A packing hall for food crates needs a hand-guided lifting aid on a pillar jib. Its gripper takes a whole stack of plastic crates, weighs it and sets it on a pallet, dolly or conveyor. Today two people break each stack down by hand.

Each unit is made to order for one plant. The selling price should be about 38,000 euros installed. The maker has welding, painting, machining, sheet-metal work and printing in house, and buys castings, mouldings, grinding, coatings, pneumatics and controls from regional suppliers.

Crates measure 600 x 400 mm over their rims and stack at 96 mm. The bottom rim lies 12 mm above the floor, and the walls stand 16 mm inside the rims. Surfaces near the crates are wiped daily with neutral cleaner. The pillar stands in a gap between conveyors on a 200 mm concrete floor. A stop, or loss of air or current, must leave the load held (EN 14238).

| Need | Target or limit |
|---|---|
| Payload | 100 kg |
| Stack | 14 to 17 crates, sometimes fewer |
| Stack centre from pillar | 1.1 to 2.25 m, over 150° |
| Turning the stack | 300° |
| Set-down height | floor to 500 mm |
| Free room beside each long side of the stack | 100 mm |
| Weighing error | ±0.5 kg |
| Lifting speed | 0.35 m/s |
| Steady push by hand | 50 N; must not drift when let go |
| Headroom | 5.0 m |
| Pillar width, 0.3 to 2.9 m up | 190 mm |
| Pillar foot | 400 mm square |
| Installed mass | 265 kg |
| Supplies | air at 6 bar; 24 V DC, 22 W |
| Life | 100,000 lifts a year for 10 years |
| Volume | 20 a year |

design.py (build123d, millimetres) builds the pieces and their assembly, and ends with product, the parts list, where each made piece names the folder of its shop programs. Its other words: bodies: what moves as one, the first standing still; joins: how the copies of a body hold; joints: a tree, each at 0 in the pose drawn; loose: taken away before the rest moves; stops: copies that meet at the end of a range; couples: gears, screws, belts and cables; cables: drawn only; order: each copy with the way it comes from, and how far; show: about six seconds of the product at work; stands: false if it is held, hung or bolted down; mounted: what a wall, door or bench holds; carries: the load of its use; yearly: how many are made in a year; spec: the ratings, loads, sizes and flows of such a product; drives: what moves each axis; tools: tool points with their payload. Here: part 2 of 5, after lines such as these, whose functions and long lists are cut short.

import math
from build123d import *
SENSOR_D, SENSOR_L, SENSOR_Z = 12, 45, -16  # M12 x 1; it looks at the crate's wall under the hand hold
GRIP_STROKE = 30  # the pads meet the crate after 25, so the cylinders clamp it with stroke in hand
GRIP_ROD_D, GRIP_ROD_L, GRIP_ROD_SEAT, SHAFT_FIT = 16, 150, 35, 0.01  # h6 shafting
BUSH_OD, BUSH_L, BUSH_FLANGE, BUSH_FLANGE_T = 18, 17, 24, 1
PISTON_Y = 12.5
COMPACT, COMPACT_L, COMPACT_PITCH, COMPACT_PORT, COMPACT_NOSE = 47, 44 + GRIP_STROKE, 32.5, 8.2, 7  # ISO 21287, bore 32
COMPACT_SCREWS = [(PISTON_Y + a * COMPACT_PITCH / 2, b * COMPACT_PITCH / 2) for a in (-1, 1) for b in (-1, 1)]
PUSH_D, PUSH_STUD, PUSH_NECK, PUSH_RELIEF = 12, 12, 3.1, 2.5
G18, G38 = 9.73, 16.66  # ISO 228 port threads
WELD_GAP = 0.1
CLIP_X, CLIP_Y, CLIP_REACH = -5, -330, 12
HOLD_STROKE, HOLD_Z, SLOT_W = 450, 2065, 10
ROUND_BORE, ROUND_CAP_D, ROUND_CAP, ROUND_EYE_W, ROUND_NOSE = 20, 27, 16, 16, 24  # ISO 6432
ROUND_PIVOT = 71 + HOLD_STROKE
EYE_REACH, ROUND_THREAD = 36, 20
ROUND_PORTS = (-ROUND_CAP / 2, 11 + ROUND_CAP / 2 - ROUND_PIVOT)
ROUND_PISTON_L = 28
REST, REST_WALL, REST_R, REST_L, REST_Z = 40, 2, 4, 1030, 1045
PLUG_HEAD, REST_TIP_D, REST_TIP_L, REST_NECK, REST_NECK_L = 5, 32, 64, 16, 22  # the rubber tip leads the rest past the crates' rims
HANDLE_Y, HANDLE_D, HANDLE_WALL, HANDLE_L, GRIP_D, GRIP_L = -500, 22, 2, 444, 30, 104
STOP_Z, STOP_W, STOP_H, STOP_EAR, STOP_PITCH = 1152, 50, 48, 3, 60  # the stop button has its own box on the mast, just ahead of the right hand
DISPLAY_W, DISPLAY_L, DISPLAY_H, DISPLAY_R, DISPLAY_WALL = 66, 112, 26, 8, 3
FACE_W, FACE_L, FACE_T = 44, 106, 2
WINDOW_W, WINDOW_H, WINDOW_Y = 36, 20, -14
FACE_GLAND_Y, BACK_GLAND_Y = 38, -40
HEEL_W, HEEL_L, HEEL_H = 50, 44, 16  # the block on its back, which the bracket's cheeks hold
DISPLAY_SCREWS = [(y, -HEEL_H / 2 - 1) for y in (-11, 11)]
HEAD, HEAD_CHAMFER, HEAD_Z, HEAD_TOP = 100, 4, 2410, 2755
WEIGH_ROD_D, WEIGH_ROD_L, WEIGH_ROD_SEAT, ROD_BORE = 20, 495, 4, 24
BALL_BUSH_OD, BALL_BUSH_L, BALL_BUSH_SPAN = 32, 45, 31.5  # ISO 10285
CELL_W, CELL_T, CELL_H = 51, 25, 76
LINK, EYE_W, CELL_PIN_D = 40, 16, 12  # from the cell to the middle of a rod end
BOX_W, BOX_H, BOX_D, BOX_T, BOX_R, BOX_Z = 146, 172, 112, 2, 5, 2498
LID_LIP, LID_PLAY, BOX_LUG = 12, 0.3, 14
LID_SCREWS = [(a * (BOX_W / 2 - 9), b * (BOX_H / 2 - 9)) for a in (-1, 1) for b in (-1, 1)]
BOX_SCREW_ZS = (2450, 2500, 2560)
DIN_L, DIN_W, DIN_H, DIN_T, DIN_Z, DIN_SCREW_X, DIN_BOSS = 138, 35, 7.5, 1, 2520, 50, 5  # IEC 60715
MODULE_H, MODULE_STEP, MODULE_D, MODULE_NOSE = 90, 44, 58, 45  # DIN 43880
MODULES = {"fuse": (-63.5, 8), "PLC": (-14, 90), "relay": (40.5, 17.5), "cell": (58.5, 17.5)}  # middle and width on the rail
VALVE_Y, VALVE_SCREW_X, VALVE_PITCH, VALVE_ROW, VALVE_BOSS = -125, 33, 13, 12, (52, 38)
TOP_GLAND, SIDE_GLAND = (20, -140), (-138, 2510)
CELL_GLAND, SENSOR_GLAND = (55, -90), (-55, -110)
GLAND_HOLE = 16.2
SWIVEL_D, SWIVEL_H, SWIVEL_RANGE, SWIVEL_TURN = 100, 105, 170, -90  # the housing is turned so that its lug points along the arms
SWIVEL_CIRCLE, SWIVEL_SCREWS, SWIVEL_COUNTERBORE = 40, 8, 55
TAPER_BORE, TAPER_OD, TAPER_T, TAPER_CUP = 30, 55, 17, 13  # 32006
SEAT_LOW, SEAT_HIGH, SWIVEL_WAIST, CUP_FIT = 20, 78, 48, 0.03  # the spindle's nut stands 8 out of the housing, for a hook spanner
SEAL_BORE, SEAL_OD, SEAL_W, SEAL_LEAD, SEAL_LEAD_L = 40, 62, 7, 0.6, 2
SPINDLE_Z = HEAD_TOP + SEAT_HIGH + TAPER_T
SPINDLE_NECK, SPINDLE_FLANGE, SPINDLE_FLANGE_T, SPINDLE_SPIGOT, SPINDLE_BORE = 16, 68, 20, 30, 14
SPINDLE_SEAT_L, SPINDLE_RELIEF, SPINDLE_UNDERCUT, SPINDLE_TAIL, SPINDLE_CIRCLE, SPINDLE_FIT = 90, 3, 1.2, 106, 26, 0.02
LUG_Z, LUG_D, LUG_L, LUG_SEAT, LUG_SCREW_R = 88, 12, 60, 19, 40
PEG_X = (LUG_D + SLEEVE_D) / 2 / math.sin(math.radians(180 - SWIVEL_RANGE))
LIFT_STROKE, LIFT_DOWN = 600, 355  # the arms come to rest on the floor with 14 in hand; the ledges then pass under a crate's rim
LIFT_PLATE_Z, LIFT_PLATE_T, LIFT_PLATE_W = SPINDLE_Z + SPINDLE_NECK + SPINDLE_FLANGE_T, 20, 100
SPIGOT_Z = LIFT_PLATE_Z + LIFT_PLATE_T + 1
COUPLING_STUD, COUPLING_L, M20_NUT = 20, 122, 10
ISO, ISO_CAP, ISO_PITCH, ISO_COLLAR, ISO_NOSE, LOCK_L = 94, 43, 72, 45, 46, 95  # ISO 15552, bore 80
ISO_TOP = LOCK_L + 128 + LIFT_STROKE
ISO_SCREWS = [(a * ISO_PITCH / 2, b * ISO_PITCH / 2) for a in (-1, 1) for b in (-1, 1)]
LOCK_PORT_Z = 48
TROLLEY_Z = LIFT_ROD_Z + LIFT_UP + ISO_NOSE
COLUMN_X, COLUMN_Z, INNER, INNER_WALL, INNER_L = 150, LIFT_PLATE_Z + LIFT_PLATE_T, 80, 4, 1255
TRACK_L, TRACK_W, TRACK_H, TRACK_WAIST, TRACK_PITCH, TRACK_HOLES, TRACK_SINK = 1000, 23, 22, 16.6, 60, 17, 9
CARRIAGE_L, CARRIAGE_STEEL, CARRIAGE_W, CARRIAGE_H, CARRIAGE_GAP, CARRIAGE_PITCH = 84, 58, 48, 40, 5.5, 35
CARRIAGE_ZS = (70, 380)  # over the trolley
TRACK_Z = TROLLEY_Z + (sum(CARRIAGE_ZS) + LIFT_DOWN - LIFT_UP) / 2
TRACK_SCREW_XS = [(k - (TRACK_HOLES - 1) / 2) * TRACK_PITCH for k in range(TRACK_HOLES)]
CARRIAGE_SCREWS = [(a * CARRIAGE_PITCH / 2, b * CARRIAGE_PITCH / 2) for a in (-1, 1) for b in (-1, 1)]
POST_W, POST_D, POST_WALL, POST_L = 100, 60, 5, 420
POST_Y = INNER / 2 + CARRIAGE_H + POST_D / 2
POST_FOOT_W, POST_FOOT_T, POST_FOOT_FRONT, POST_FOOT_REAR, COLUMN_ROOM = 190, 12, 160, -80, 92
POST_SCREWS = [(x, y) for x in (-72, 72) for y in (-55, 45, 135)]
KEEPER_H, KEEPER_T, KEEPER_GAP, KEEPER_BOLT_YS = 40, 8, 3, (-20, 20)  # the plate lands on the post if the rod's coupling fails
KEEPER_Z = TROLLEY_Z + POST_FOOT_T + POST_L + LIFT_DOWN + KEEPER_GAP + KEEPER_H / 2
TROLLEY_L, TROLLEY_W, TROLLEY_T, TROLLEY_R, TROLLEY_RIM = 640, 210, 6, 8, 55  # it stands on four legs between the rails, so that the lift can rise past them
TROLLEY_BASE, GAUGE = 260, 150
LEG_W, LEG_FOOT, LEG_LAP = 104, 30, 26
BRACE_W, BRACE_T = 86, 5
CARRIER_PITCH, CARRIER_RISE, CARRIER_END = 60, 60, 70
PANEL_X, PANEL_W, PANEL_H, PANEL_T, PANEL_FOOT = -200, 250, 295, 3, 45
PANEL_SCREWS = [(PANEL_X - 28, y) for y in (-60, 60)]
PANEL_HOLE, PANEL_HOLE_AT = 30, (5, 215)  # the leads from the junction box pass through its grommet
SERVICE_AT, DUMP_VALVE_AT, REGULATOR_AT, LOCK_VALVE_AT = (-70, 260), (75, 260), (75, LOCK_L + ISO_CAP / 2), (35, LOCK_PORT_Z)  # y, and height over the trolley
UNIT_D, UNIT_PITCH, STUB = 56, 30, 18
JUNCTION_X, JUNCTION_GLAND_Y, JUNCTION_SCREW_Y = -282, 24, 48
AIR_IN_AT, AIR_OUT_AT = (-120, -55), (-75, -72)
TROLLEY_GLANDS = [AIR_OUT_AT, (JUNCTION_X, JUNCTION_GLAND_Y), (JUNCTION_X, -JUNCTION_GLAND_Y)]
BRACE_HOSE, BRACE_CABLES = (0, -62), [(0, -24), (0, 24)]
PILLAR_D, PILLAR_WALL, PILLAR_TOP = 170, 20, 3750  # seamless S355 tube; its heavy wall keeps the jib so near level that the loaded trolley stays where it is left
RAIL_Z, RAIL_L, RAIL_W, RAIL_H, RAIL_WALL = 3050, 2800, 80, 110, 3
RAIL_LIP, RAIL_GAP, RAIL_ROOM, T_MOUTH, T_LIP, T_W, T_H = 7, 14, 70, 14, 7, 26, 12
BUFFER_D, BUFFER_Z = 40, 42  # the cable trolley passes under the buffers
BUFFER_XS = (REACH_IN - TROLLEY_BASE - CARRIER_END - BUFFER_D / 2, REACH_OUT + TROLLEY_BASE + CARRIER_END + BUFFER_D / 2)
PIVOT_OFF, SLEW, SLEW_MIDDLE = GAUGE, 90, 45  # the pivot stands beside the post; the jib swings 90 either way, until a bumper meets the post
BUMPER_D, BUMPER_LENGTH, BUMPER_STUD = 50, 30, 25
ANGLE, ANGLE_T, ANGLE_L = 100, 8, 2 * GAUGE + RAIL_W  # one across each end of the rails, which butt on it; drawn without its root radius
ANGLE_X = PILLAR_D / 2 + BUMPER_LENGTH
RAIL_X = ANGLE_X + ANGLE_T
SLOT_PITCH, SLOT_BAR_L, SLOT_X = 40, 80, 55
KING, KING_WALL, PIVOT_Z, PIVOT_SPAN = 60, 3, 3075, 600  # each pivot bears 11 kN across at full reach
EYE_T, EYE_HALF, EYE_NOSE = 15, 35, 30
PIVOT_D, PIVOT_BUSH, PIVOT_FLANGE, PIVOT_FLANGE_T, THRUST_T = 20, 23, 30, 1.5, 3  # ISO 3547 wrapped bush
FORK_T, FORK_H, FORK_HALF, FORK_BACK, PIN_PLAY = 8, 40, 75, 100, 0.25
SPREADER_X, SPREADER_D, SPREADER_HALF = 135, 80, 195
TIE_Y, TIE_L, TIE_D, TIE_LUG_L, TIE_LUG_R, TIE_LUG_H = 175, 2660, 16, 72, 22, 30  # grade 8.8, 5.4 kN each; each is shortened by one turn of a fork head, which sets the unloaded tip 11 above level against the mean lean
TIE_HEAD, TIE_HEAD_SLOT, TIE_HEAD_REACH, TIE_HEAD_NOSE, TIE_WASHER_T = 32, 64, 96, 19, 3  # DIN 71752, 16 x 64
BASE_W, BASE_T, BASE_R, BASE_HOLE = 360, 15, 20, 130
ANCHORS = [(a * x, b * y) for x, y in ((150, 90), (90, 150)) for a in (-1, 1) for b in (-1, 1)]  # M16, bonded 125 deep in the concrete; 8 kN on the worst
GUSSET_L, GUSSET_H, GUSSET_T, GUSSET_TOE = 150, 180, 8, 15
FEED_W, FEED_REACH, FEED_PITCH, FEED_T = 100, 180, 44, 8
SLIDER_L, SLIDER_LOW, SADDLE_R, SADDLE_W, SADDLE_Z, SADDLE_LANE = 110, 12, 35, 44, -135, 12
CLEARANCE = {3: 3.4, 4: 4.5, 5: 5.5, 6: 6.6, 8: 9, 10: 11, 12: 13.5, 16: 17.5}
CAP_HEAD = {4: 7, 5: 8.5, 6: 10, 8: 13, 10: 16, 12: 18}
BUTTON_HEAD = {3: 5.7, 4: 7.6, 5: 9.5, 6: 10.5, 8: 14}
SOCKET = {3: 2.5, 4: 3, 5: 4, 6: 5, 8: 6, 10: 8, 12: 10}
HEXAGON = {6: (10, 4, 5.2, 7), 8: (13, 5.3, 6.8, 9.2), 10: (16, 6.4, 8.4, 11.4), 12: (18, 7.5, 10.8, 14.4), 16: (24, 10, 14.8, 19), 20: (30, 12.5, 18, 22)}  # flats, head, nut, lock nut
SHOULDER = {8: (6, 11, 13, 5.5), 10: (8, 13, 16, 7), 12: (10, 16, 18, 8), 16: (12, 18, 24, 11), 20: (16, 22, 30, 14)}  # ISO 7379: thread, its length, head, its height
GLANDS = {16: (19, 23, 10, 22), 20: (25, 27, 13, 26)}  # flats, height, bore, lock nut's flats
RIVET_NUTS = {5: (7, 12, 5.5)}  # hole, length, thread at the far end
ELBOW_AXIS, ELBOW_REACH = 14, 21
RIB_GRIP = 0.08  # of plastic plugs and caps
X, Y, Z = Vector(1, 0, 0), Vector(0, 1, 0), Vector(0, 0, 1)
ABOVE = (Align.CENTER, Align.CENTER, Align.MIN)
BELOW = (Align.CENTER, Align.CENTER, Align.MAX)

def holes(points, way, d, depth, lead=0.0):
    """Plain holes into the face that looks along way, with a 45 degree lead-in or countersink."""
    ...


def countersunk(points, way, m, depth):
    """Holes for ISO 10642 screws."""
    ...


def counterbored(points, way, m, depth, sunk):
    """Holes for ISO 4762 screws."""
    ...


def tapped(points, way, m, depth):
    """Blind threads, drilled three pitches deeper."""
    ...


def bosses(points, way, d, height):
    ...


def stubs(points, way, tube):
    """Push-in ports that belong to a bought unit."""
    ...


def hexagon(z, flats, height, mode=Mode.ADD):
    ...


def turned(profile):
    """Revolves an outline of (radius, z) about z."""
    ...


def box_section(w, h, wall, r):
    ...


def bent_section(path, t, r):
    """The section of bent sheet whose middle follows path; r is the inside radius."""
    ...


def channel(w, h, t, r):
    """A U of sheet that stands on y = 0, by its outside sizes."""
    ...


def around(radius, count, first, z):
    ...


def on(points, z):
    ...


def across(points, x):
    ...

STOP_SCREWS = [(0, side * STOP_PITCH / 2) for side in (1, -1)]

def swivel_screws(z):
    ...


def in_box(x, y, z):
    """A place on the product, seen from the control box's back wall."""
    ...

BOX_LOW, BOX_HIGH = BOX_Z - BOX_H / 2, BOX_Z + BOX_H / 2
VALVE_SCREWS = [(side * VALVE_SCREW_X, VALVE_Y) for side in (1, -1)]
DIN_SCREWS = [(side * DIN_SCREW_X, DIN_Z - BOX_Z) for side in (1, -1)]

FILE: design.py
# ======================================================================== swivel and lift

def make_swivel_housing():
    r, seat, seal, waist, floor = SWIVEL_D / 2, (TAPER_OD - CUP_FIT) / 2, SEAL_OD / 2, SWIVEL_WAIST / 2, SWIVEL_H - SEAL_W
    with BuildPart() as housing:
        turned([(seat + 1, 0), (r - 1, 0), (r, 1), (r, SWIVEL_H - 3), (r - 3, SWIVEL_H), (seal + 0.5, SWIVEL_H), (seal, SWIVEL_H - 0.5), (seal, floor), (seat + 0.5, floor), (seat, floor - 0.5),
                (seat, SEAT_HIGH), (waist, SEAT_HIGH), (waist, SEAT_LOW), (seat, SEAT_LOW), (seat, 1)])
        counterbored(swivel_screws(SWIVEL_H), Z, 6, SWIVEL_H, SWIVEL_COUNTERBORE)
        holes([(-r, 0, LUG_Z)], -X, LUG_D, LUG_SEAT)
        holes([(-LUG_SCREW_R, 0, SWIVEL_H)], Z, 6, SWIVEL_H - LUG_Z)  # for the lug's set screw
    return housing.part


SPINDLE_TOP = SPIGOT_Z - SPINDLE_Z


def make_spindle():
    seat, land, rim, spigot = (TAPER_BORE + SPINDLE_FIT) / 2, SEAL_BORE / 2, SPINDLE_FLANGE / 2, SPINDLE_SPIGOT / 2 - 0.1
    thread, relief, shoulder = TAPER_BORE / 2, -SPINDLE_SEAT_L - SPINDLE_RELIEF, SPINDLE_NECK + SPINDLE_FLANGE_T
    with BuildPart() as spindle:
        turned([(0, -SPINDLE_TAIL), (thread - 1, -SPINDLE_TAIL), (thread, 1 - SPINDLE_TAIL), (thread, relief), (thread - SPINDLE_UNDERCUT, relief), (thread - SPINDLE_UNDERCUT, -SPINDLE_SEAT_L), (seat, -SPINDLE_SEAT_L),
                (seat, 0), (land - SEAL_LEAD, 0), (land, SEAL_LEAD_L), (land, SPINDLE_NECK), (rim - 1, SPINDLE_NECK), (rim, SPINDLE_NECK + 1), (rim, shoulder), (spigot, shoulder),
                (spigot, SPINDLE_TOP - 0.5), (spigot - 0.5, SPINDLE_TOP), (0, SPINDLE_TOP)])  # M30 x 1.5 at the tail
        holes([(0, 0, SPINDLE_TOP)], Z, SPINDLE_BORE, SPINDLE_TOP + SPINDLE_TAIL)
        tapped([(0, 0, SPINDLE_TOP)], Z, 20, COUPLING_STUD + 3)
        holes(around(SPINDLE_CIRCLE, 4, 45, shoulder), Z, 8, SPINDLE_FLANGE_T)
    return spindle.part


def make_lift_plate():
    with BuildPart() as plate:
        with BuildSketch():
            with Locations((COLUMN_X / 2, 0)):
                RectangleRounded(COLUMN_X + LIFT_PLATE_W, LIFT_PLATE_W, 12)
            with Locations((COLUMN_X, 0)):
                Circle(INNER / 2 - 10, mode=Mode.SUBTRACT)
        extrude(amount=LIFT_PLATE_T)
        holes([(0, 0, LIFT_PLATE_T)], Z, SPINDLE_SPIGOT + 0.2, LIFT_PLATE_T)
        countersunk(around(SPINDLE_CIRCLE, 4, 45, LIFT_PLATE_T), Z, 8, LIFT_PLATE_T)
        holes([(PEG_X, 0, 0)], -Z, LUG_D, LIFT_PLATE_T)
    return plate.part


def make_inner_column():
    with BuildPart() as column:
        with BuildSketch():
            add(box_section(INNER, INNER, INNER_WALL, 2 * INNER_WALL))
        extrude(amount=INNER_L)
        holes([(0, INNER / 2, TRACK_Z + x - COLUMN_Z) for x in TRACK_SCREW_XS], Y, 6, INNER_WALL)
        holes([(INNER / 2, y, KEEPER_Z - COLUMN_Z) for y in KEEPER_BOLT_YS], X, CLEARANCE[10], INNER_WALL)
    return column.part


def make_guide_post():
    screws = [(x, z + up - POST_FOOT_T) for z in CARRIAGE_ZS for x, up in CARRIAGE_SCREWS]
    with BuildPart() as post:
        with BuildSketch():
            add(box_section(POST_W, POST_D, POST_WALL, 2 * POST_WALL))
        extrude(amount=POST_L)
        holes([(x, -POST_D / 2, z) for x, z in screws], -Y, CLEARANCE[6], POST_WALL)
        holes([(x, POST_D / 2, z) for x, z in screws], Y, CAP_HEAD[6] + 4, POST_WALL)
    return post.part


def make_post_foot():
    half, room, throat = POST_FOOT_W / 2, COLUMN_ROOM / 2, POST_Y - POST_D / 2 - 10
    right = [(room, throat), (room, POST_FOOT_REAR), (half, POST_FOOT_REAR), (half, POST_FOOT_FRONT)]
    with BuildPart() as foot:
        with BuildSketch():
            Polygon(*right, *((-x, y) for x, y in reversed(right)), align=None)
            fillet(vertices(), 12)
        extrude(amount=POST_FOOT_T)
        holes(on(POST_SCREWS, POST_FOOT_T), Z, 10, POST_FOOT_T)
    return foot.part


def make_keeper_plate():
    reach = POST_Y + POST_D / 2
    with BuildPart() as plate:
        with BuildSketch():
            with Locations(((reach - INNER / 2) / 2, 0)):
                RectangleRounded(reach + INNER / 2, KEEPER_H, 5)
        extrude(amount=KEEPER_T)
        holes([(y, 0, KEEPER_T) for y in KEEPER_BOLT_YS], Z, CLEARANCE[10], KEEPER_T)
    return plate.part


# ======================================================================== trolley, jib and post

TROLLEY_CARRIERS = [(a * TROLLEY_BASE, b * GAUGE) for a in (1, -1) for b in (1, -1)]
CARRIER_SCREWS = [(-CARRIER_PITCH / 2, 0), (CARRIER_PITCH / 2, 0)]
SLOT_SCREWS = [(-SLOT_PITCH / 2, 0), (SLOT_PITCH / 2, 0)]
CARRIER_Z = RAIL_Z - CARRIER_RISE
POST_ON_TROLLEY = [(COLUMN_X + y, -x) for x, y in POST_SCREWS]


def make_trolley_frame():
    """Drawn upside down, as it is bent; turning it over about x brings it to its place."""
    def top(points):
        return [(x, -y, 0) for x, y in points]

    with BuildPart() as frame:
        with BuildSketch(Plane.YZ):
            add(channel(TROLLEY_W, TROLLEY_RIM, TROLLEY_T, TROLLEY_R))
        extrude(amount=TROLLEY_L / 2, both=True)
        with BuildSketch():
            with Locations((COLUMN_X + CARRIAGE_H / 2, 0)):
                RectangleRounded(COLUMN_ROOM + CARRIAGE_H, COLUMN_ROOM, 10)  # the column comes up through it with its carriages on
        extrude(amount=TROLLEY_T, mode=Mode.SUBTRACT)
        holes(top([(0, 0)]), -Z, ISO_COLLAR + 0.4, TROLLEY_T)
        holes(top(ISO_SCREWS + POST_ON_TROLLEY), -Z, CLEARANCE[10], TROLLEY_T)
        holes(top(PANEL_SCREWS), -Z, 8, TROLLEY_T)
        holes(top([(JUNCTION_X, side * JUNCTION_SCREW_Y) for side in (1, -1)]), -Z, CLEARANCE[8], TROLLEY_T)
        holes(top([AIR_IN_AT]), -Z, 20, TROLLEY_T)  # M20 x 1.5
        holes(top(TROLLEY_GLANDS), -Z, 16, TROLLEY_T)  # M16 x 1.5
    return frame.part


def make_trolley_leg():
    """Its foot lies under a wheel carrier, and its top laps inside the frame's rim."""
    upright, top = TROLLEY_W / 2 - 1.5 * TROLLEY_T - GAUGE, TROLLEY_Z - TROLLEY_RIM + LEG_LAP - CARRIER_Z
    with BuildPart() as leg:
        with BuildSketch(Plane.YZ):
            add(bent_section([(LEG_FOOT, -TROLLEY_T / 2), (upright, -TROLLEY_T / 2), (upright, top)], TROLLEY_T, TROLLEY_R))
        extrude(amount=LEG_W / 2, both=True)
        fillet(leg.edges().filter_by(Axis.Z).group_by(Axis.Y)[-1], 10)
        holes(on(CARRIER_SCREWS, 0), Z, CLEARANCE[12], TROLLEY_T)
    return leg.part


def make_trolley_brace():
    """It ties two legs together under the rails, and holds hose and cables."""
    with BuildPart() as brace:
        with BuildSketch():
            RectangleRounded(BRACE_W, 2 * (GAUGE + LEG_FOOT), 10)
        extrude(amount=BRACE_T)
        holes([(x, side * GAUGE, BRACE_T) for x, _ in CARRIER_SCREWS for side in (1, -1)], Z, CLEARANCE[12], BRACE_T)
        holes(on([BRACE_HOSE], BRACE_T), Z, 20, BRACE_T)  # M20 x 1.5
        holes(on(BRACE_CABLES, BRACE_T), Z, 16, BRACE_T)  # M16 x 1.5
    return brace.part


UNIT_SCREWS = [(y + side * UNIT_PITCH / 2, z) for y, z in (SERVICE_AT, DUMP_VALVE_AT, REGULATOR_AT, LOCK_VALVE_AT) for side in (1, -1)]


def make_air_panel():
    with BuildPart() as panel:
        with BuildSketch(Plane.XZ):
            add(bent_section([(-PANEL_FOOT, PANEL_T / 2), (-PANEL_T / 2, PANEL_T / 2), (-PANEL_T / 2, PANEL_H)], PANEL_T, PANEL_T))
        extrude(amount=PANEL_W / 2, both=True)
        fillet(panel.edges().filter_by(Axis.X).group_by(Axis.Z)[-1], 20)
        holes([(x - PANEL_X, y, PANEL_T) for x, y in PANEL_SCREWS], Z, CLEARANCE[8], PANEL_T)
        holes(across(UNIT_SCREWS, 0), X, CLEARANCE[5], PANEL_T)
        holes(across([PANEL_HOLE_AT], 0), X, PANEL_HOLE, PANEL_T)
    return panel.part


def make_rail_angle():
    """Drawn upside down: one leg lies on the rails, and one across their ends. The bumpers' holes stay empty at the tip."""
    with BuildPart() as angle:
        with BuildSketch(Plane.XZ):
            Polygon((0, 0), (ANGLE, 0), (ANGLE, ANGLE_T), (ANGLE_T, ANGLE_T), (ANGLE_T, ANGLE), (0, ANGLE), align=None)
        extrude(amount=ANGLE_L / 2, both=True)
        for side in (1, -1):
            holes([(SLOT_X + x, side * GAUGE, 0) for x, _ in SLOT_SCREWS], -Z, CLEARANCE[10], ANGLE_T)
            holes([(0, side * GAUGE, ANGLE_T + RAIL_H - BUFFER_Z)], -X, CLEARANCE[10], ANGLE_T)
    return angle.part


def make_king_post():
    with BuildPart() as king:
        with BuildSketch():
            add(box_section(KING, KING, KING_WALL, 2 * KING_WALL))
        extrude(amount=PIVOT_SPAN - EYE_T)
    return king.part


def pivot_eye(*right):
    """A plate with the pivot's bush in its round nose; right is the rest of its outline on the +y side."""
    with BuildSketch() as outline:
        half = [(-EYE_NOSE, EYE_HALF), *right]
        Polygon(*((x, -y) for x, y in half), *reversed(half), align=None)
        nose = outline.vertices().group_by(Axis.X)[0]
        fillet([v for v in outline.vertices() if v not in nose], 4)
        fillet(outline.vertices().group_by(Axis.X)[0], EYE_NOSE)
    extrude(outline.sketch, amount=EYE_T)
    holes([(0, 0, EYE_T)], Z, PIVOT_BUSH, EYE_T)
    holes([(ANGLE_X - KING / 2, 0, EYE_T)], Z, 16, EYE_T)  # it vents and drains the king post


def make_pivot_lug():
    with BuildPart() as lug:
        pivot_eye((ANGLE_X, EYE_HALF))
    return lug.part


def make_spreader():
    rear, front = SPREADER_X - SPREADER_D / 2, SPREADER_X + SPREADER_D / 2
    with BuildPart() as spreader:
        pivot_eye((ANGLE_X - KING - 10, EYE_HALF), (rear, EYE_HALF + KING), (rear, SPREADER_HALF), (front, SPREADER_HALF))
    return spreader.part


def make_tie_lug():
    with BuildPart() as lug:
        with BuildSketch():
            top = TIE_LUG_H + TIE_LUG_R
            Polygon((-TIE_LUG_L / 2, 0), (TIE_LUG_L / 2, 0), (TIE_LUG_R - 3, top), (3 - TIE_LUG_R, top), align=None)
            fillet(vertices().group_by(Axis.Y)[-1], TIE_LUG_R - 2)
        extrude(amount=EYE_T / 2, both=True)
        holes([(0, TIE_LUG_H, EYE_T / 2)], Z, TIE_D + PIN_PLAY, EYE_T)
    return lug.part


def make_jib_post():
    with BuildPart() as post:
        with BuildSketch():
            Circle(PILLAR_D / 2)
            Circle(PILLAR_D / 2 - PILLAR_WALL, mode=Mode.SUBTRACT)
        extrude(amount=PILLAR_TOP - BASE_T)
    return post.part


def make_base_plate():
    with BuildPart() as plate:
        with BuildSketch():
            RectangleRounded(BASE_W, BASE_W, BASE_R)
            Circle(BASE_HOLE / 2, mode=Mode.SUBTRACT)
        extrude(amount=BASE_T)
        holes(on(ANCHORS, BASE_T), Z, 18.5, BASE_T)  # ISO 273, coarse
    return plate.part


def make_gusset():
    with BuildPart() as gusset:
        with BuildSketch():
            Polygon((GUSSET_TOE, 0), (GUSSET_L, 0), (GUSSET_L, GUSSET_TOE), (GUSSET_TOE, GUSSET_H), (0, GUSSET_H), (0, GUSSET_TOE), align=None)  # the heel clears the post's seam
        extrude(amount=GUSSET_T / 2, both=True)
    return gusset.part

def make_fork_plate():
    """The pivot is at its origin; its saddle is welded to the post."""
    right = [(EYE_NOSE, 18), (15 - FORK_BACK, FORK_HALF), (-FORK_BACK, FORK_HALF)]
    with BuildPart() as plate:
        with BuildSketch():
            Polygon(*right, *((x, -y) for x, y in reversed(right)), align=None)
            fillet(vertices().group_by(Axis.X)[-1], 25)
            with Locations((-PIVOT_OFF, 0)):
                Circle(PILLAR_D / 2 + WELD_GAP, mode=Mode.SUBTRACT)
        extrude(amount=FORK_T)
        holes([(0, 0, FORK_T)], Z, PIVOT_D + PIN_PLAY, FORK_T)
    return plate.part


FEED_AIR, FEED_POWER = (-FEED_REACH, -FEED_PITCH / 2), (-FEED_REACH, FEED_PITCH / 2)


def make_feed_plate():
    """It closes the post, and holds the inlets for air and power."""
    with BuildPart() as plate:
        with BuildSketch():
            Circle(PILLAR_D / 2 + 6)
            with Locations((-FEED_REACH / 2, 0)):
                RectangleRounded(FEED_REACH + 56, FEED_W, 10)
        extrude(amount=FEED_T)
        holes(on([FEED_AIR], FEED_T), Z, 20, FEED_T)  # M20 x 1.5
        holes(on([FEED_POWER], FEED_T), Z, 16, FEED_T)  # M16 x 1.5
    return plate.part


# ======================================================================== standard parts

def shank(m, length):
    turned([(0, 0), (m / 2, 0), (m / 2, 0.5 - length), (m / 2 - 0.5, -length), (0, -length)])


def make_cap_screw(m, length):
    with BuildPart() as screw:
        shank(m, length)
        turned([(0, 0), (CAP_HEAD[m] / 2, 0), (CAP_HEAD[m] / 2, 0.9 * m), (0.45 * CAP_HEAD[m], m), (0, m)])
        hexagon(m, SOCKET[m], -0.55 * m, Mode.SUBTRACT)
    return screw.part


def make_button_screw(m, length):
    r, height = BUTTON_HEAD[m] / 2, 0.55 * m
    with BuildPart() as screw:
        shank(m, length)
        with BuildSketch(Plane.XZ):
            with BuildLine():
                Polyline((0.44 * r, height), (0, height), (0, 0), (r, 0), (r, 0.15 * height))
                RadiusArc((0.44 * r, height), (r, 0.15 * height), 1.4 * r)
            make_face()
        revolve(axis=Axis.Z)
        hexagon(height, 0.8 * SOCKET[m], -0.6 * height, Mode.SUBTRACT)
    return screw.part


def make_countersunk_screw(m, length):
    with BuildPart() as screw:
        shank(m, length)
        turned([(0, 0), (1.12 * m, 0), (m / 2, -0.62 * m), (0, -0.62 * m)])
        hexagon(0, 0.8 * SOCKET[m], -0.44 * m, Mode.SUBTRACT)
    return screw.part


def make_set_screw(m, length):
    with BuildPart() as screw:
        shank(m, length)
        hexagon(0, m / 2, -m / 2, Mode.SUBTRACT)
    return screw.part


def make_threaded_rod(m, length):
    with BuildPart() as rod:
        shank(m, length)
    return rod.part


def make_bolt(m, length):
    with BuildPart() as bolt:
        shank(m, length)
        hexagon(0, *HEXAGON[m][:2])
    return bolt.part


def make_shoulder_screw(d, length):
    m, thread, head, height = SHOULDER[d]
    r = d / 2 - 0.01
    with BuildPart() as screw:
        shank(m, thread)
        turned([(0, 0), (r, 0), (r, length), (head / 2, length), (head / 2, length + height - 0.5), (head / 2 - 0.5, length + height), (0, length + height)])
        hexagon(length + height, d / 2, -0.6 * height, Mode.SUBTRACT)
    return screw.part


def make_nut(m, flats, height):
    with BuildPart() as nut:
        hexagon(0, flats, height)
        holes([(0, 0, height)], Z, m, height)
    return nut.part


def make_lock_nut(m):
    flats, _, height, whole = HEXAGON[m]
    with BuildPart() as nut:
        hexagon(0, flats, height)
        turned([(0, height), (0.47 * flats, height), (0.4 * flats, whole), (0, whole)])
        holes([(0, 0, whole)], Z, m, whole)
    return nut.part


def make_sleeve(bore, d, length):
    with BuildPart() as sleeve:
        Cylinder(d / 2, length, align=ABOVE)
        holes([(0, 0, length)], Z, bore, length)
    return sleeve.part


def make_rivet_nut(m):
    d, length, _ = RIVET_NUTS[m]  # without the bulge that setting raises behind the wall
    with BuildPart() as nut:
        Cylinder(d / 2, length, align=BELOW)
        holes([(0, 0, 0)], Z, m, length)
    return nut.part


def make_dowel(d, length):
    with BuildPart() as pin:
        Cylinder(d / 2, length, align=ABOVE)
        chamfer(pin.edges().filter_by(GeomType.CIRCLE), d / 10)
    return pin.part


def make_gland(m):
    flats, height, bore, _ = GLANDS[m]
    with BuildPart() as gland:
        shank(m, 8)
        hexagon(0, flats, 5)
        hexagon(6.5, flats, 0.64 * height - 6.5)
        turned([(0, 0), (0.47 * flats, 0), (0.47 * flats, 0.78 * height), (0.4 * flats, 0.94 * height), (bore / 2 + 1, height), (0, height)])
        holes([(0, 0, height)], Z, bore, height + 8)
    return gland.part


def make_tube_plug(size, wall, head):
    with BuildPart() as plug:
        with BuildSketch():
            RectangleRounded(size, size, 2 * wall)
        extrude(amount=head)
        fillet(plug.edges().group_by(Axis.Z)[-1], 2)
        with BuildSketch():
            add(box_section(size - 2 * wall + RIB_GRIP, size - 2 * wall + RIB_GRIP, wall - 0.5, wall))
        extrude(amount=-13)
    return plug.part


def make_threaded_plug():
    with BuildPart() as plug:
        add(make_tube_plug(REST, REST_WALL, PLUG_HEAD))
        bosses([(0, 0, 0)], -Z, 20, 13)
        holes([(0, 0, PLUG_HEAD)], Z, 10, PLUG_HEAD + 13)
    return plug.part


def make_rest_tip():
    r, neck = REST_TIP_D / 2, REST_NECK / 2
    with BuildPart() as tip:
        turned([(0, 0), (neck, 0), (neck, REST_NECK_L), (r, REST_NECK_L + r), (r, REST_TIP_L), (0, REST_TIP_L)])
        fillet(tip.edges().group_by(Axis.Z)[-1], 8)
        hexagon(0, 19, 6)
        shank(10, 16)
    return tip.part


def make_slew_bumper():
    with BuildPart() as bumper:
        Cylinder(BUMPER_D / 2, BUMPER_LENGTH, align=ABOVE)
        fillet(bumper.edges().group_by(Axis.Z)[-1], 4)
        shank(10, BUMPER_STUD)
    return bumper.part


def make_fork_head():
    """The pin runs along x, and the rod screws in from -z."""
    with BuildPart() as head:
        with BuildSketch(Plane.YZ):
            with Locations((0, TIE_HEAD_NOSE)):
                Rectangle(TIE_HEAD, TIE_HEAD_NOSE + TIE_HEAD_SLOT + 8, align=(Align.CENTER, Align.MAX))
            chamfer(vertices().group_by(Axis.Y)[-1], 7)
        extrude(amount=TIE_HEAD / 2, both=True)
        with Locations((0, 0, -TIE_HEAD_SLOT)):
            Box(TIE_D, TIE_HEAD, TIE_HEAD_SLOT + TIE_HEAD_NOSE, align=ABOVE, mode=Mode.SUBTRACT)
        bosses([(0, 0, -TIE_HEAD_REACH)], Z, 26, TIE_HEAD_REACH - TIE_HEAD_SLOT - 8)
        holes([(0, 0, -TIE_HEAD_REACH)], -Z, TIE_D, TIE_HEAD_REACH - TIE_HEAD_SLOT)
        holes([(TIE_HEAD / 2, 0, 0)], X, TIE_D + 0.02, TIE_HEAD)
    return head.part


def make_pivot_bush():
    bore, r = PIVOT_D / 2 + 0.025, PIVOT_BUSH / 2
    with BuildPart() as bush:
        turned([(bore, -EYE_T), (r - 0.4, -EYE_T), (r, 0.8 - EYE_T), (r, 0), (PIVOT_FLANGE / 2, 0), (PIVOT_FLANGE / 2, PIVOT_FLANGE_T), (bore + 1, PIVOT_FLANGE_T), (bore, PIVOT_FLANGE_T - 1)])
    return bush.part


def make_grommet(hole, sheet, lining=3):
    r, rim = (hole + RIB_GRIP) / 2, hole / 2 + 0.6
    with BuildPart() as grommet:
        turned([(r - lining, 2), (r - lining, -sheet - 2), (r - 1, -sheet - 2), (rim, -sheet), (r, -sheet), (r, 0), (r + 3, 0), (r + 3, 2)])
    return grommet.part


def make_grip():
    with BuildPart() as grip:
        Cylinder(GRIP_D / 2, GRIP_L, align=BELOW)
        fillet(grip.edges().group_by(Axis.Z)[-1], 5)
        bosses([(0, 0, -GRIP_L)], Z, GRIP_D + 8, 4)
        holes([(0, 0, -GRIP_L)], -Z, HANDLE_D - 0.7, GRIP_L - 4)
    return grip.part


def make_cable_clip():
    with BuildPart() as clip:
        with Locations((CLIP_REACH / 2 + 3, 0, 0)):
            Box(CLIP_REACH + 6, 12, 2, align=ABOVE)
        bosses([(0, -6, 6)], Y, 11.6, 12)
        holes([(0, 6, 6)], Y, 7.2, 12)
        holes([(CLIP_REACH, 0, 2)], Z, CLEARANCE[3], 2)
    return clip.part


def make_plain_bush():
    bore, r, tip = GRIP_ROD_D / 2 + 0.025, BUSH_OD / 2, BUSH_FLANGE_T - BUSH_L
    with BuildPart() as bush:
        turned([(bore, tip), (r - 0.4, tip), (r, tip + 0.8), (r, 0), (BUSH_FLANGE / 2, 0), (BUSH_FLANGE / 2, BUSH_FLANGE_T), (bore + 0.3, BUSH_FLANGE_T), (bore, BUSH_FLANGE_T - 0.3)])
    return bush.part


def make_ball_bush():
    with BuildPart() as bush:
        Cylinder(BALL_BUSH_OD / 2 - 0.005, BALL_BUSH_L, align=ABOVE)
        chamfer(bush.edges().filter_by(GeomType.CIRCLE), 0.6)
        for z in ((BALL_BUSH_L - BALL_BUSH_SPAN) / 2, (BALL_BUSH_L + BALL_BUSH_SPAN) / 2 - 1.6):
            with Locations((0, 0, z)):
                add(make_sleeve(30.5, BALL_BUSH_OD + 1, 1.6), mode=Mode.SUBTRACT)  # ring grooves
        holes([(0, 0, BALL_BUSH_L)], Z, WEIGH_ROD_D + 0.04, BALL_BUSH_L)
    return bush.part


def make_taper_cup():
    with BuildPart() as cup:
        turned([(22.1, 0), (TAPER_OD / 2 - 1, 0), (TAPER_OD / 2, 1), (TAPER_OD / 2, TAPER_CUP), (25.8, TAPER_CUP)])
    return cup.part


def make_taper_cone():
    """The inner ring, with its rollers and cage drawn as one cone."""
    bore = TAPER_BORE / 2
    with BuildPart() as cone:
        turned([(bore, 0), (17.2, 0), (17.2, 1.2), (22.41, 1.2), (25.77, TAPER_CUP), (25.3, 15), (21, 15), (21, TAPER_T), (bore + 1, TAPER_T), (bore, TAPER_T - 1)])
    return cone.part


def make_shaft_seal():
    lip, r = SEAL_BORE / 2, SEAL_OD / 2
    with BuildPart() as seal:
        turned([(r - 0.7, 0), (r, 0.7), (r, SEAL_W - 0.7), (r - 0.7, SEAL_W), (r - 3, SEAL_W), (r - 3, 2), (lip + 2.2, 2), (lip + 2.5, 6.6), (lip + 1.6, 6.6), (lip, 5), (lip + 1.4, 2), (lip, 0.6), (lip + 1.5, 0)])
    return seal.part


def make_spindle_nut():
    with BuildPart() as nut:
        turned([(TAPER_BORE / 2, 0), (19, 0), (22.5, 2), (22.5, 11), (TAPER_BORE / 2, 11)])
        with PolarLocations(22.5, 4):
            Box(4, 5, 11, align=ABOVE, mode=Mode.SUBTRACT)
    return nut.part


def make_rod_end():
    """ISO 12240-4, M12 male, with its ball; the bore runs along x."""
    with BuildPart() as eye:
        Cylinder(16, 12, rotation=(0, 90, 0))
        fillet(eye.edges().filter_by(GeomType.CIRCLE), 1.8)
        Cylinder(7.7, EYE_W, rotation=(0, 90, 0))
        shank(12, LINK + 14)
        holes([(EYE_W / 2, 0, 0)], X, CELL_PIN_D + 0.02, EYE_W)
    return eye.part


def make_rod_eye():
    """ISO 12240-4, M8 female, with its ball; the bore runs along x."""
    with BuildPart() as eye:
        Cylinder(11, 9, rotation=(0, 90, 0))
        fillet(eye.edges().filter_by(GeomType.CIRCLE), 1.3)
        Cylinder(5.2, 12, rotation=(0, 90, 0))
        bosses([(0, 0, -EYE_REACH)], Z, 12.5, EYE_REACH - 10)
        hexagon(-EYE_REACH, 14, 5)
        holes([(0, 0, -EYE_REACH)], -Z, 8, 17)
        holes([(6, 0, 0)], X, 8.02, 12)
    return eye.part


# ======================================================================== bought units

def make_load_cell():
    with BuildPart() as cell:
        with BuildSketch(Plane.XZ):
            RectangleRounded(CELL_W, CELL_H, 2)
            for side in (1, -1):
                with Locations((side * 8, side * 18)):
                    SlotOverall(CELL_W, 4, mode=Mode.SUBTRACT)
        extrude(amount=CELL_T / 2, both=True)
        for side in (1, -1):
            holes([(0, 0, side * CELL_H / 2)], Z * side, 12, 16)
            holes([(0, side * CELL_T / 2, 0)], Y * side, 22, 1)  # the welded lids over the gauges
        bosses([(CELL_W / 2, 0, 0)], X, 10, 12)
    return cell.part


def make_grip_cylinder():
    """The rod leaves along +z, the ports face -y, and the switch groove is on both x faces."""
    corners = [(y - PISTON_Y, z) for y, z in COMPACT_SCREWS]
    with BuildPart() as body:
        with BuildSketch():
            RectangleRounded(COMPACT, COMPACT, 4.7)
            with Locations((COMPACT / 2, 0), (-COMPACT / 2, 0)):
                Rectangle(8, 5, mode=Mode.SUBTRACT)
        extrude(amount=COMPACT_L)
        holes(on(corners, COMPACT_L), Z, 5.1, COMPACT_L)
        holes(on(corners, COMPACT_L), Z, 6, 12)
        holes([(0, 0, COMPACT_L)], Z, PUSH_D + 0.2, COMPACT_L - 14)
        holes([(0, 0, COMPACT_L - 16)], Z, 30, GRIP_STROKE + 14)
        holes([(0, -COMPACT / 2, z) for z in (COMPACT_PORT, COMPACT_L - COMPACT_PORT)], -Y, G18, 7.5)
    return body.part


def make_grip_piston():
    piston = -COMPACT_NOSE - GRIP_STROKE - 16.1
    with BuildPart() as rod:
        turned([(0, 0), (PUSH_D / 2, 0), (PUSH_D / 2, piston), (14.9, piston), (14.9, piston - 13.8), (0, piston - 13.8)])
        with Locations((10, 0, 0), (-10, 0, 0)):
            Box(10, PUSH_D, 6, align=BELOW, mode=Mode.SUBTRACT)
        holes([(0, 0, 0)], Z, 8, 14)
    return rod.part


def make_cylinder_switch():
    with BuildPart() as switch:
        Box(34, 5, 7, align=ABOVE)
        chamfer(switch.edges().filter_by(Axis.Y).group_by(Axis.Z)[-1], 1)
    return switch.part


def make_hold_down_cylinder():
    """The rod leaves along +z, the ports face +y, and the rear eye's bore runs along x."""
    cap, tube, rear = ROUND_CAP_D / 2, ROUND_BORE / 2 + 0.65, 11 - ROUND_PIVOT
    with BuildPart() as body:
        turned([(0, rear), (cap, rear), (cap, rear + ROUND_CAP), (tube, rear + ROUND_CAP), (tube, -ROUND_CAP), (cap, -ROUND_CAP), (cap, 0), (11, 0), (11, 20), (0, 20)])
        with Locations((0, 0, -ROUND_PIVOT)):
            Box(ROUND_EYE_W, 20, 11, align=ABOVE)
            Cylinder(10, ROUND_EYE_W, rotation=(0, 90, 0))
        holes([(ROUND_EYE_W / 2, 0, -ROUND_PIVOT)], X, 8.1, ROUND_EYE_W)
        holes([(0, 0, -ROUND_CAP)], Z, ROUND_BORE, -rear - 2 * ROUND_CAP)
        holes([(0, 0, 20)], Z, 8.2, 20 + ROUND_CAP)
        holes([(0, cap, z) for z in ROUND_PORTS], Y, G18, 7)
    return body.part


def make_hold_down_piston():
    piston = -ROUND_NOSE - HOLD_STROKE - ROUND_CAP - 0.1
    end = piston - ROUND_PISTON_L + 0.2
    with BuildPart() as rod:
        turned([(0, ROUND_THREAD), (3.3, ROUND_THREAD), (4, ROUND_THREAD - 0.7), (4, piston), (ROUND_BORE / 2 - 0.1, piston), (ROUND_BORE / 2 - 0.1, end), (0, end)])
    return rod.part


def make_band_switch():
    with BuildPart() as switch:
        Cylinder(ROUND_BORE / 2 + 1.5, 8)
        with Locations((-ROUND_BORE / 2 - 3, 0, 0)):
            Box(6, 7, 24)
        Cylinder(ROUND_BORE / 2 + 0.65, 24, mode=Mode.SUBTRACT)
        split(bisect_by=Plane.YZ.offset(1), keep=Keep.BOTTOM)
    return switch.part


def make_crate_sensor():
    with BuildPart() as sensor:
        Cylinder(SENSOR_D / 2, SENSOR_L - 12, align=BELOW)
        hexagon(0, 17, 4)
        Cylinder(SENSOR_D / 2, 12, align=ABOVE)
    return sensor.part


def make_elbow():
    """The thread points to -z and the tube goes in from +x."""
    with BuildPart() as elbow:
        shank(G18, 6)
        hexagon(0, 13, 5)
        Cylinder(6.2, ELBOW_AXIS + 6.4, align=ABOVE)
        bosses([(0, 0, ELBOW_AXIS)], X, 11.6, ELBOW_REACH - 2.5)
        bosses([(0, 0, ELBOW_AXIS)], X, 9.6, ELBOW_REACH)
        holes([(ELBOW_REACH, 0, ELBOW_AXIS)], X, 6.2, ELBOW_REACH - 4)
        holes([(ELBOW_REACH, 0, ELBOW_AXIS)], X, 3.6, ELBOW_REACH)
        holes([(0, 0, -6)], -Z, 4.2, ELBOW_AXIS + 8.2)
    return elbow.part


GRIP_PORTS = [(k * VALVE_PITCH, -VALVE_ROW) for k in (-1.5, -0.5, 0.5, 1.5)]
HOLD_PORTS = [(k * VALVE_PITCH, VALVE_ROW) for k in (-0.5, 0.5)]
SUPPLY_PORT, VALVE_DROP = (1.5 * VALVE_PITCH, VALVE_ROW), 10


def make_valve_terminal():
    with BuildPart() as terminal:
        Box(76, 46, 16, align=ABOVE)
        with BuildSketch():
            RectangleRounded(*VALVE_BOSS, 3)
        extrude(amount=-VALVE_DROP)
        with Locations((0, 0, 16)):
            with Locations((-15, 0, 0), (0, 0, 0)):
                Box(14, 46, 26, align=ABOVE)  # the valves
        bosses([(15, VALVE_ROW, 16)], Z, 14, 24)  # pressure switch on the hold-down's pull
        bosses([(15, -VALVE_ROW, 16)], Z, 12, 8)  # check valve in the inlet
        with Locations((30, 0, 16)):
            Box(14, 26, 26, align=ABOVE)  # its plug
        holes(on([*GRIP_PORTS, *HOLD_PORTS], -VALVE_DROP), -Z, 6.2, 17)
        holes(on([SUPPLY_PORT], -VALVE_DROP), -Z, 8.2, 17)
        bosses([(-SUPPLY_PORT[0], VALVE_ROW, -VALVE_DROP)], -Z, 10, 14)  # silencer
        holes([(x, 0, 0) for x, _ in VALVE_SCREWS], -Z, 4, 8)
    return terminal.part


def make_control_box():
    """The back lies on z = 0; the lid's screws go into four lugs, and the rail's into two bosses."""
    with BuildPart() as box:
        with BuildSketch():
            RectangleRounded(BOX_W, BOX_H, BOX_R)
        extrude(amount=BOX_D)
        with BuildSketch(Plane.XY.offset(BOX_T)):
            RectangleRounded(BOX_W - 2 * BOX_T, BOX_H - 2 * BOX_T, BOX_R - BOX_T)
        extrude(amount=BOX_D, mode=Mode.SUBTRACT)
        with BuildSketch(Plane.XY.offset(BOX_D)):
            with Locations(*LID_SCREWS):
                RectangleRounded(BOX_LUG + 1, BOX_LUG + 1, BOX_R - BOX_T)
        extrude(amount=-8)
        holes(on(LID_SCREWS, BOX_D), Z, 4, 8)
        bosses(on(DIN_SCREWS, BOX_T), Z, 10, DIN_BOSS)
        holes(on(DIN_SCREWS, BOX_T + DIN_BOSS), Z, 4, DIN_BOSS + 1)
        holes([in_box(0, -HEAD / 2, z) for z in BOX_SCREW_ZS], -Z, CLEARANCE[8], BOX_T)
        holes([in_box(*TOP_GLAND, BOX_HIGH)], Y, GLAND_HOLE, BOX_T)
        holes([in_box(BOX_W / 2, *SIDE_GLAND)], X, GLAND_HOLE, BOX_T)
        holes([in_box(*p, BOX_LOW) for p in (CELL_GLAND, SENSOR_GLAND)], -Y, GLAND_HOLE, BOX_T)
        holes([in_box(*p, BOX_LOW) for p in VALVE_SCREWS], -Y, CLEARANCE[4], BOX_T)
        with BuildSketch(Plane(origin=in_box(0, VALVE_Y, BOX_LOW), x_dir=X, z_dir=Y)):
            RectangleRounded(VALVE_BOSS[0] + 1, VALVE_BOSS[1] + 1, 3)
        extrude(amount=BOX_T, mode=Mode.SUBTRACT)
    return box.part


def make_control_lid():
    """It is drawn without its foamed-in gasket"""
    lip = BOX_T + LID_PLAY
    with BuildPart() as lid:
        with BuildSketch(Plane.XY.offset(BOX_T)):
            RectangleRounded(BOX_W + 2 * lip, BOX_H + 2 * lip, BOX_R + lip)
        extrude(amount=-LID_LIP)
        fillet(lid.edges().group_by(Axis.Z)[-1], BOX_T)
        with BuildSketch():
            RectangleRounded(BOX_W + 2 * LID_PLAY, BOX_H + 2 * LID_PLAY, BOX_R + LID_PLAY)
        extrude(amount=-LID_LIP, mode=Mode.SUBTRACT)
        holes(on(LID_SCREWS, BOX_T), Z, CLEARANCE[4], BOX_T)
    return lid.part


def make_din_rail():
    brim, leg = DIN_W / 2, 13.5
    right = [(leg, 0), (leg, DIN_H - DIN_T), (brim, DIN_H - DIN_T), (brim, DIN_H), (leg - DIN_T, DIN_H), (leg - DIN_T, DIN_T)]
    with BuildPart() as rail:
        with BuildSketch(Plane.YZ):
            Polygon(*right, *((-y, z) for y, z in reversed(right)), align=None)
        extrude(amount=DIN_L / 2, both=True)
        holes([(x, 0, DIN_T) for x, _ in DIN_SCREWS], Z, CLEARANCE[4], DIN_T)
    return rail.part


def make_module(name):
    """A unit that clips on the rail, whose face is z = 0; its terminals lie on the two steps beside the nose."""
    width = MODULES[name][1]
    with BuildPart() as module:
        with Locations((0, 0, -3)):
            Box(width, MODULE_H, MODULE_STEP, align=ABOVE)
            Box(width, MODULE_NOSE, MODULE_D, align=ABOVE)
        Box(width, DIN_W, 3, align=BELOW, mode=Mode.SUBTRACT)
    return module.part


def make_display_housing():
    with BuildPart() as housing:
        with BuildSketch():
            RectangleRounded(DISPLAY_W, DISPLAY_L, DISPLAY_R)
        extrude(amount=DISPLAY_H)
        fillet(housing.edges().group_by(Axis.Z)[-1], 2.5)
        with BuildSketch(Plane.XY.offset(DISPLAY_H)):
            RectangleRounded(FACE_W, FACE_L, 4)
        extrude(amount=-FACE_T, mode=Mode.SUBTRACT)
        with BuildSketch(Plane.XY.offset(DISPLAY_WALL)):
            RectangleRounded(FACE_W - 2 * DISPLAY_WALL, FACE_L - 2 * DISPLAY_WALL, 2)
        extrude(amount=DISPLAY_H, mode=Mode.SUBTRACT)
        Box(HEEL_W, HEEL_L, HEEL_H, align=BELOW)
        for side in (1, -1):
            holes(across(DISPLAY_SCREWS, side * HEEL_W / 2), X * side, 5, 10)
        holes([(0, BACK_GLAND_Y, 0)], -Z, 16, DISPLAY_WALL)  # M16 x 1.5
    return housing.part


def make_display_face():
    """The front, with the readout and its terminals behind it."""
    with BuildPart() as face:
        with BuildSketch():
            RectangleRounded(FACE_W, FACE_L, 4)
        extrude(amount=-FACE_T)
        with Locations((0, WINDOW_Y, -FACE_T)):
            Box(WINDOW_W, WINDOW_H + 6, 12, align=BELOW)
        with Locations((0, WINDOW_Y, 0)):
            Box(WINDOW_W, WINDOW_H, 0.8, align=BELOW, mode=Mode.SUBTRACT)
        bosses([(0, FACE_GLAND_Y, -FACE_T)], -Z, 22, 4)
        holes([(0, FACE_GLAND_Y, 0)], Z, 16, FACE_T + 4)  # M16 x 1.5
    return face.part


def make_stop_box():
    """It holds the two contacts; its gland's thread is in the -x wall."""
    with BuildPart() as box:
        with BuildSketch():
            RectangleRounded(STOP_W, STOP_W, 5)
        extrude(amount=STOP_H)
        with BuildSketch():
            RectangleRounded(20, STOP_PITCH + 10, 4)
        extrude(amount=STOP_EAR)
        holes(on(STOP_SCREWS, STOP_EAR), Z, CLEARANCE[4], STOP_EAR)
        holes([(0, 0, STOP_H)], Z, 22, 16)
        holes([(-STOP_W / 2, 0, STOP_H / 2)], -X, 16, 10)  # M16 x 1.5
    return box.part


BUTTON_DEPTH = 32


def make_push_button():
    with BuildPart() as button:
        turned([(0, 2.5), (8.3, 2.5), (8.5, 1.5), (9, 2.2), (11.7, 2.2), (12.5, 1.4), (12.5, 0), (11, 0), (11, -16), (10, -16), (10, 7 - BUTTON_DEPTH), (0, 7 - BUTTON_DEPTH)])
        with Locations((-4, 0, -BUTTON_DEPTH), (4, 0, -BUTTON_DEPTH)):
            Box(0.8, 2.8, 7, align=ABOVE)
    return button.part


def make_stop_button():
    with BuildPart() as stop:
        turned([(0, 39), (10, 38), (15, 33), (15, 22), (9, 20), (9, 11), (14.5, 11), (14.5, 0), (11, 0), (11, -16), (0, -16)])
    return stop.part


def make_lift_cylinder():
    """The rod lock stands on z = 0, the rod leaves downward, and the ports face -x."""
    barrel = ISO_TOP - LOCK_L - 2 * ISO_CAP
    with BuildPart() as body:
        for z, height in ((0, LOCK_L - 1), (LOCK_L, ISO_CAP), (ISO_TOP - ISO_CAP, ISO_CAP)):
            with BuildSketch(Plane.XY.offset(z)):
                RectangleRounded(ISO, ISO, 9)
            extrude(amount=height)
        with BuildSketch(Plane.XY.offset(LOCK_L + ISO_CAP)):
            RectangleRounded(ISO - 3, ISO - 3, 11)
            with PolarLocations(ISO / 2 - 1.5, 4):
                Rectangle(6, 5.2, mode=Mode.SUBTRACT)  # sensor slots
        extrude(amount=barrel)
        bosses([(0, 0, -34)], Z, ISO_COLLAR, 34 + LOCK_L)
        holes([(0, 0, ISO_TOP - ISO_CAP)], Z, 80, barrel)
        holes([(0, 0, -34)], -Z, 25.2, 34 + LOCK_L + ISO_CAP)
        holes(on(ISO_SCREWS, 0), -Z, 10, 18)
        holes([(-ISO / 2, 0, z) for z in (LOCK_L + ISO_CAP / 2, ISO_TOP - ISO_CAP / 2)], -X, G38, 10)
        holes([(-ISO / 2, 0, LOCK_PORT_Z)], -X, G18, 8)
    return body.part


def make_lift_piston():
    top = ISO_NOSE + ISO_TOP - ISO_CAP - 0.1
    low = ISO_NOSE + LOCK_L + ISO_CAP + LIFT_STROKE + 0.1
    with BuildPart() as rod:
        turned([(0, -40), (9, -40), (10, -39), (10, 0), (12.5, 0), (12.5, low), (39.9, low), (39.9, top), (0, top)])
        with Locations((22, 0, 0), (-22, 0, 0)):
            Box(22, 25, 7, align=ABOVE, mode=Mode.SUBTRACT)
    return rod.part


def make_coupling():
    with BuildPart() as coupling:
        turned([(0, 0), (9, 0), (10, 1), (10, 36), (14, 36), (14, 46), (21, 46), (23, 48), (23, 94), (21, 96), (0, 96)])
        hexagon(96, 30, COUPLING_L - 96)
        holes([(0, 0, COUPLING_L)], Z, 20, 32)
    return coupling.part


def make_blocking_valve():
    """Screwed into the cylinder's port: the air comes in from +x, the pilot air from -y."""
    with BuildPart() as valve:
        shank(G38, 8)
        Cylinder(13, 36, align=ABOVE)
        hexagon(36, 22, 8)
        stubs([(12, 0, 20)], X, 10)
        bosses([(0, 0, 44)], Z, 8, 5)  # it bleeds the cylinder for service
        bosses([(-12, 0, 20)], -X, 9, 10)  # throttle screw
        stubs([(0, -12, 28)], -Y, 6)
    return valve.part


def make_silencer():
    with BuildPart() as silencer:
        shank(G38, 8)
        hexagon(0, 19, 6)
        Cylinder(9, 24, align=ABOVE)
        hexagon(24, 10, 4)
        bosses([(0, 0, 28)], Z, 5, 8)  # throttle screw, with its lock nut
    return silencer.part


def make_position_transmitter():
    with BuildPart() as bar:
        Box(20, 12, LIFT_STROKE + 20, align=(Align.CENTER, Align.MAX, Align.MIN))
        chamfer(bar.edges().filter_by(Axis.Z).group_by(Axis.Y)[0], 2)
        Box(5.2, 3, LIFT_STROKE + 20, align=(Align.CENTER, Align.MIN, Align.MIN))
    return bar.part


def unit_block(length, low, high):
    """The body of an air unit that is screwed to the panel's face, x = 0."""
    with Locations((UNIT_D / 2, 0, low)):
        Box(UNIT_D, length, high - low, align=ABOVE)
    holes([(0, side * UNIT_PITCH / 2, 0) for side in (1, -1)], -X, 5, 12)


def make_service_unit():
    mid = UNIT_D / 2
    with BuildPart() as unit:
        unit_block(110, -25, 25)
        bosses([(mid, 0, 25)], Z, 34, 50)  # the regulator's knob
        bosses([(mid, -40, 25)], Z, 24, 22)  # the shut-off valve's knob
        bosses([(mid, 0, -25)], -Z, 46, 100)  # the filter's bowl
        fillet(unit.edges().group_by(Axis.Z)[0], 15)
        bosses([(mid, 0, -125)], -Z, 10, 15)
        bosses([(UNIT_D, 0, 0)], X, 40, 16)  # gauge
        stubs([(mid, -40, -25)], -Z, 12)
        stubs([(mid, 55, 0)], Y, 10)
        stubs([(mid, 40, -25)], -Z, 6)
        stubs([(UNIT_D, 40, 0)], X, 8)
    return unit.part


def make_dump_valve():
    with BuildPart() as unit:
        unit_block(50, -20, 20)
        with Locations((UNIT_D / 2, 0, 20)):
            Box(26, 26, 34, align=ABOVE)  # coil and plug
        bosses([(UNIT_D / 2, 25, 0)], Y, 18, 26)  # silencer
        stubs([(UNIT_D / 2, -25, 0)], -Y, 10)
        stubs([(UNIT_D / 2, 0, -20)], -Z, 10)
        stubs([(UNIT_D, 0, 0)], X, 6)
    return unit.part


def make_pressure_regulator():
    with BuildPart() as unit:
        unit_block(50, -20, 75)
        bosses([(UNIT_D / 2, -25, 55)], -Y, 14, 20)  # M12 plug
        stubs([(UNIT_D / 2, 0, 75)], Z, 10)
        stubs([(UNIT_D, 0, 0)], X, 10)
    return unit.part


def make_lock_valve():
    with BuildPart() as unit:
        unit_block(50, -11, 11)
        with Locations((UNIT_D / 2, 0, 11)):
            Box(26, 26, 34, align=ABOVE)  # coil and plug
        stubs([(UNIT_D / 2, -25, 0)], -Y, 6)
        stubs([(UNIT_D, 12, 0)], X, 6)
    return unit.part


JUNCTION_H, JUNCTION_SOCKETS = 50, (-42, -14, 14, 42)


def make_junction_box():
    with BuildPart() as box:
        with BuildSketch():
            RectangleRounded(116, 60, 6)
        extrude(amount=JUNCTION_H)
        chamfer(box.edges().group_by(Axis.Z)[-1], 2)
        bosses([(x, 0, JUNCTION_H) for x in JUNCTION_SOCKETS], Z, 14, 20)  # M12 plugs
        holes([(side * JUNCTION_GLAND_Y, 0, 0) for side in (1, -1)], -Z, 17, 20)  # the cables come up to its terminals
        holes([(side * JUNCTION_SCREW_Y, 0, 0) for side in (1, -1)], -Z, 8, 14)
    return box.part


def make_air_inlet():
    with BuildPart() as valve:
        shank(20, 14)
        hexagon(0, 27, 60)
        with Locations((0, 15, 60)):
            Box(14, 8, 34, align=BELOW)  # lockable lever
        holes([(0, 0, 60)], Z, 20.96, 14)  # G1/2
        holes([(0, 0, -14)], -Z, 12.2, 74)
    return valve.part


def make_power_inlet():
    with BuildPart() as socket:
        shank(16, 8)
        hexagon(0, 19, 5)
        Cylinder(6, 18, align=ABOVE)  # IEC 61076-2-101, M12 A-coded
        holes([(0, 0, 18)], Z, 8.2, 9)
    return socket.part


def track_section(play):
    w, waist, h = TRACK_W / 2 + play, TRACK_WAIST / 2 + play, TRACK_H
    right = [(w, -play), (w, 0.45 * h), (waist, 0.58 * h), (waist, 0.68 * h), (w, 0.8 * h), (w, 0.95 * h + play), (w - 0.05 * h, h + play)]
    with BuildSketch(Plane.YZ) as section:
        Polygon(*right, *((-y, z) for y, z in reversed(right)), align=None)
    return section.sketch


def make_profile_rail():
    with BuildPart() as rail:
        extrude(track_section(0), amount=TRACK_L / 2, both=True)
        holes([(x, 0, TRACK_H) for x in TRACK_SCREW_XS], Z, 7, TRACK_H)
        holes([(x, 0, TRACK_H) for x in TRACK_SCREW_XS], Z, 11, TRACK_SINK)
    return rail.part


def make_rail_carriage():
    with BuildPart() as carriage:
        with Locations((0, 0, CARRIAGE_GAP)):
            Box(CARRIAGE_STEEL, CARRIAGE_W, CARRIAGE_H - CARRIAGE_GAP, align=ABOVE)
            Box(CARRIAGE_L, CARRIAGE_W - 1.5, CARRIAGE_H - CARRIAGE_GAP - 2, align=ABOVE)  # end caps and wipers
        extrude(track_section(0.05), amount=CARRIAGE_L / 2, both=True, mode=Mode.SUBTRACT)
        holes(on(CARRIAGE_SCREWS, CARRIAGE_H), Z, 6, 8)
    return carriage.part

def make_rail():
    """Wheel room below, a closed cell above it, a T-slot on top."""
    def both(half):
        return half + [(-y, z) for y, z in reversed(half)]

    side, inner, web, slot = RAIL_W / 2, RAIL_W / 2 - RAIL_WALL, RAIL_LIP + RAIL_ROOM, RAIL_H - T_LIP
    with BuildPart() as rail:
        with BuildSketch(Plane.YZ):
            Polygon(*both([(inner, web), (inner, RAIL_LIP), (RAIL_GAP / 2, RAIL_LIP), (RAIL_GAP / 2, 0), (side, 0), (side, RAIL_H), (T_MOUTH / 2, RAIL_H), (T_MOUTH / 2, slot), (T_W / 2, slot),
                           (T_W / 2, slot - T_H)]), align=None)
            Polygon(*both([(inner, web + RAIL_WALL), (inner, RAIL_H - 5), (T_W / 2 + 4, RAIL_H - 5), (T_W / 2 + 4, slot - T_H - 4)]), align=None, mode=Mode.SUBTRACT)
        extrude(amount=RAIL_L)
        holes([(x - RAIL_X, RAIL_W / 2, BUFFER_Z) for x in BUFFER_XS], Y, 12.5, RAIL_W)
    return rail.part


def make_carrier(guided):
    """Foot, web, four running wheels and two counter rollers under the rail. With no guide rollers in the gap it floats 2 either way."""
    axle = CARRIER_RISE + RAIL_LIP + 30
    with BuildPart() as carrier:
        Box(100, 40, 22, align=ABOVE)
        with BuildSketch(Plane.XZ):
            Polygon((-50, 22), (50, 22), (CARRIER_END, CARRIER_RISE - 10), (CARRIER_END, axle + 18), (-CARRIER_END, axle + 18), (-CARRIER_END, CARRIER_RISE - 10), align=None)
        extrude(amount=5, both=True)
        for side in (1, -1):
            wheels = [(x, side * 5, axle) for x in (-33, 33)]
            bosses(wheels, Y * side, 15, 27)
            bosses([Vector(p) + Y * side * 4 for p in wheels], Y * side, 60, 21)
            bosses([(0, side * 5, CARRIER_RISE - 15.1)], Y * side, 30, 22)
            if guided:
                bosses([(side * 60, 0, CARRIER_RISE - 2)], Z, RAIL_GAP - 0.2, RAIL_LIP + 4)
        holes(on(CARRIER_SCREWS, 0), -Z, 12, 19)
    return carrier.part


def saddle():
    """It hangs under the rail, with a lane on each side of its web."""
    with BuildSketch(Plane.XZ) as outline:
        with Locations((0, SADDLE_Z)):
            Circle(SADDLE_R)
        split(bisect_by=Plane.XZ.offset(-SADDLE_Z), keep=Keep.BOTTOM)
    extrude(outline.sketch, amount=SADDLE_W / 2, both=True)
    with Locations((0, 0, SADDLE_Z)):
        Box(36, 8, -SADDLE_Z, align=ABOVE)


def make_cable_trolley():
    """Four small wheels run on the rail's lips."""
    with BuildPart() as slider:
        saddle()
        with Locations((0, 0, -SLIDER_LOW)):
            Box(SLIDER_L, RAIL_GAP - 0.2, 29, align=ABOVE)
            Box(SLIDER_L, SADDLE_W, SLIDER_LOW - 0.1, align=ABOVE)  # it keeps the wheels from lifting
        for side in (1, -1):
            bosses([(x, side * 6, RAIL_LIP + 6) for x in (-35, 35)], Y * side, 12, 12)
    return slider.part
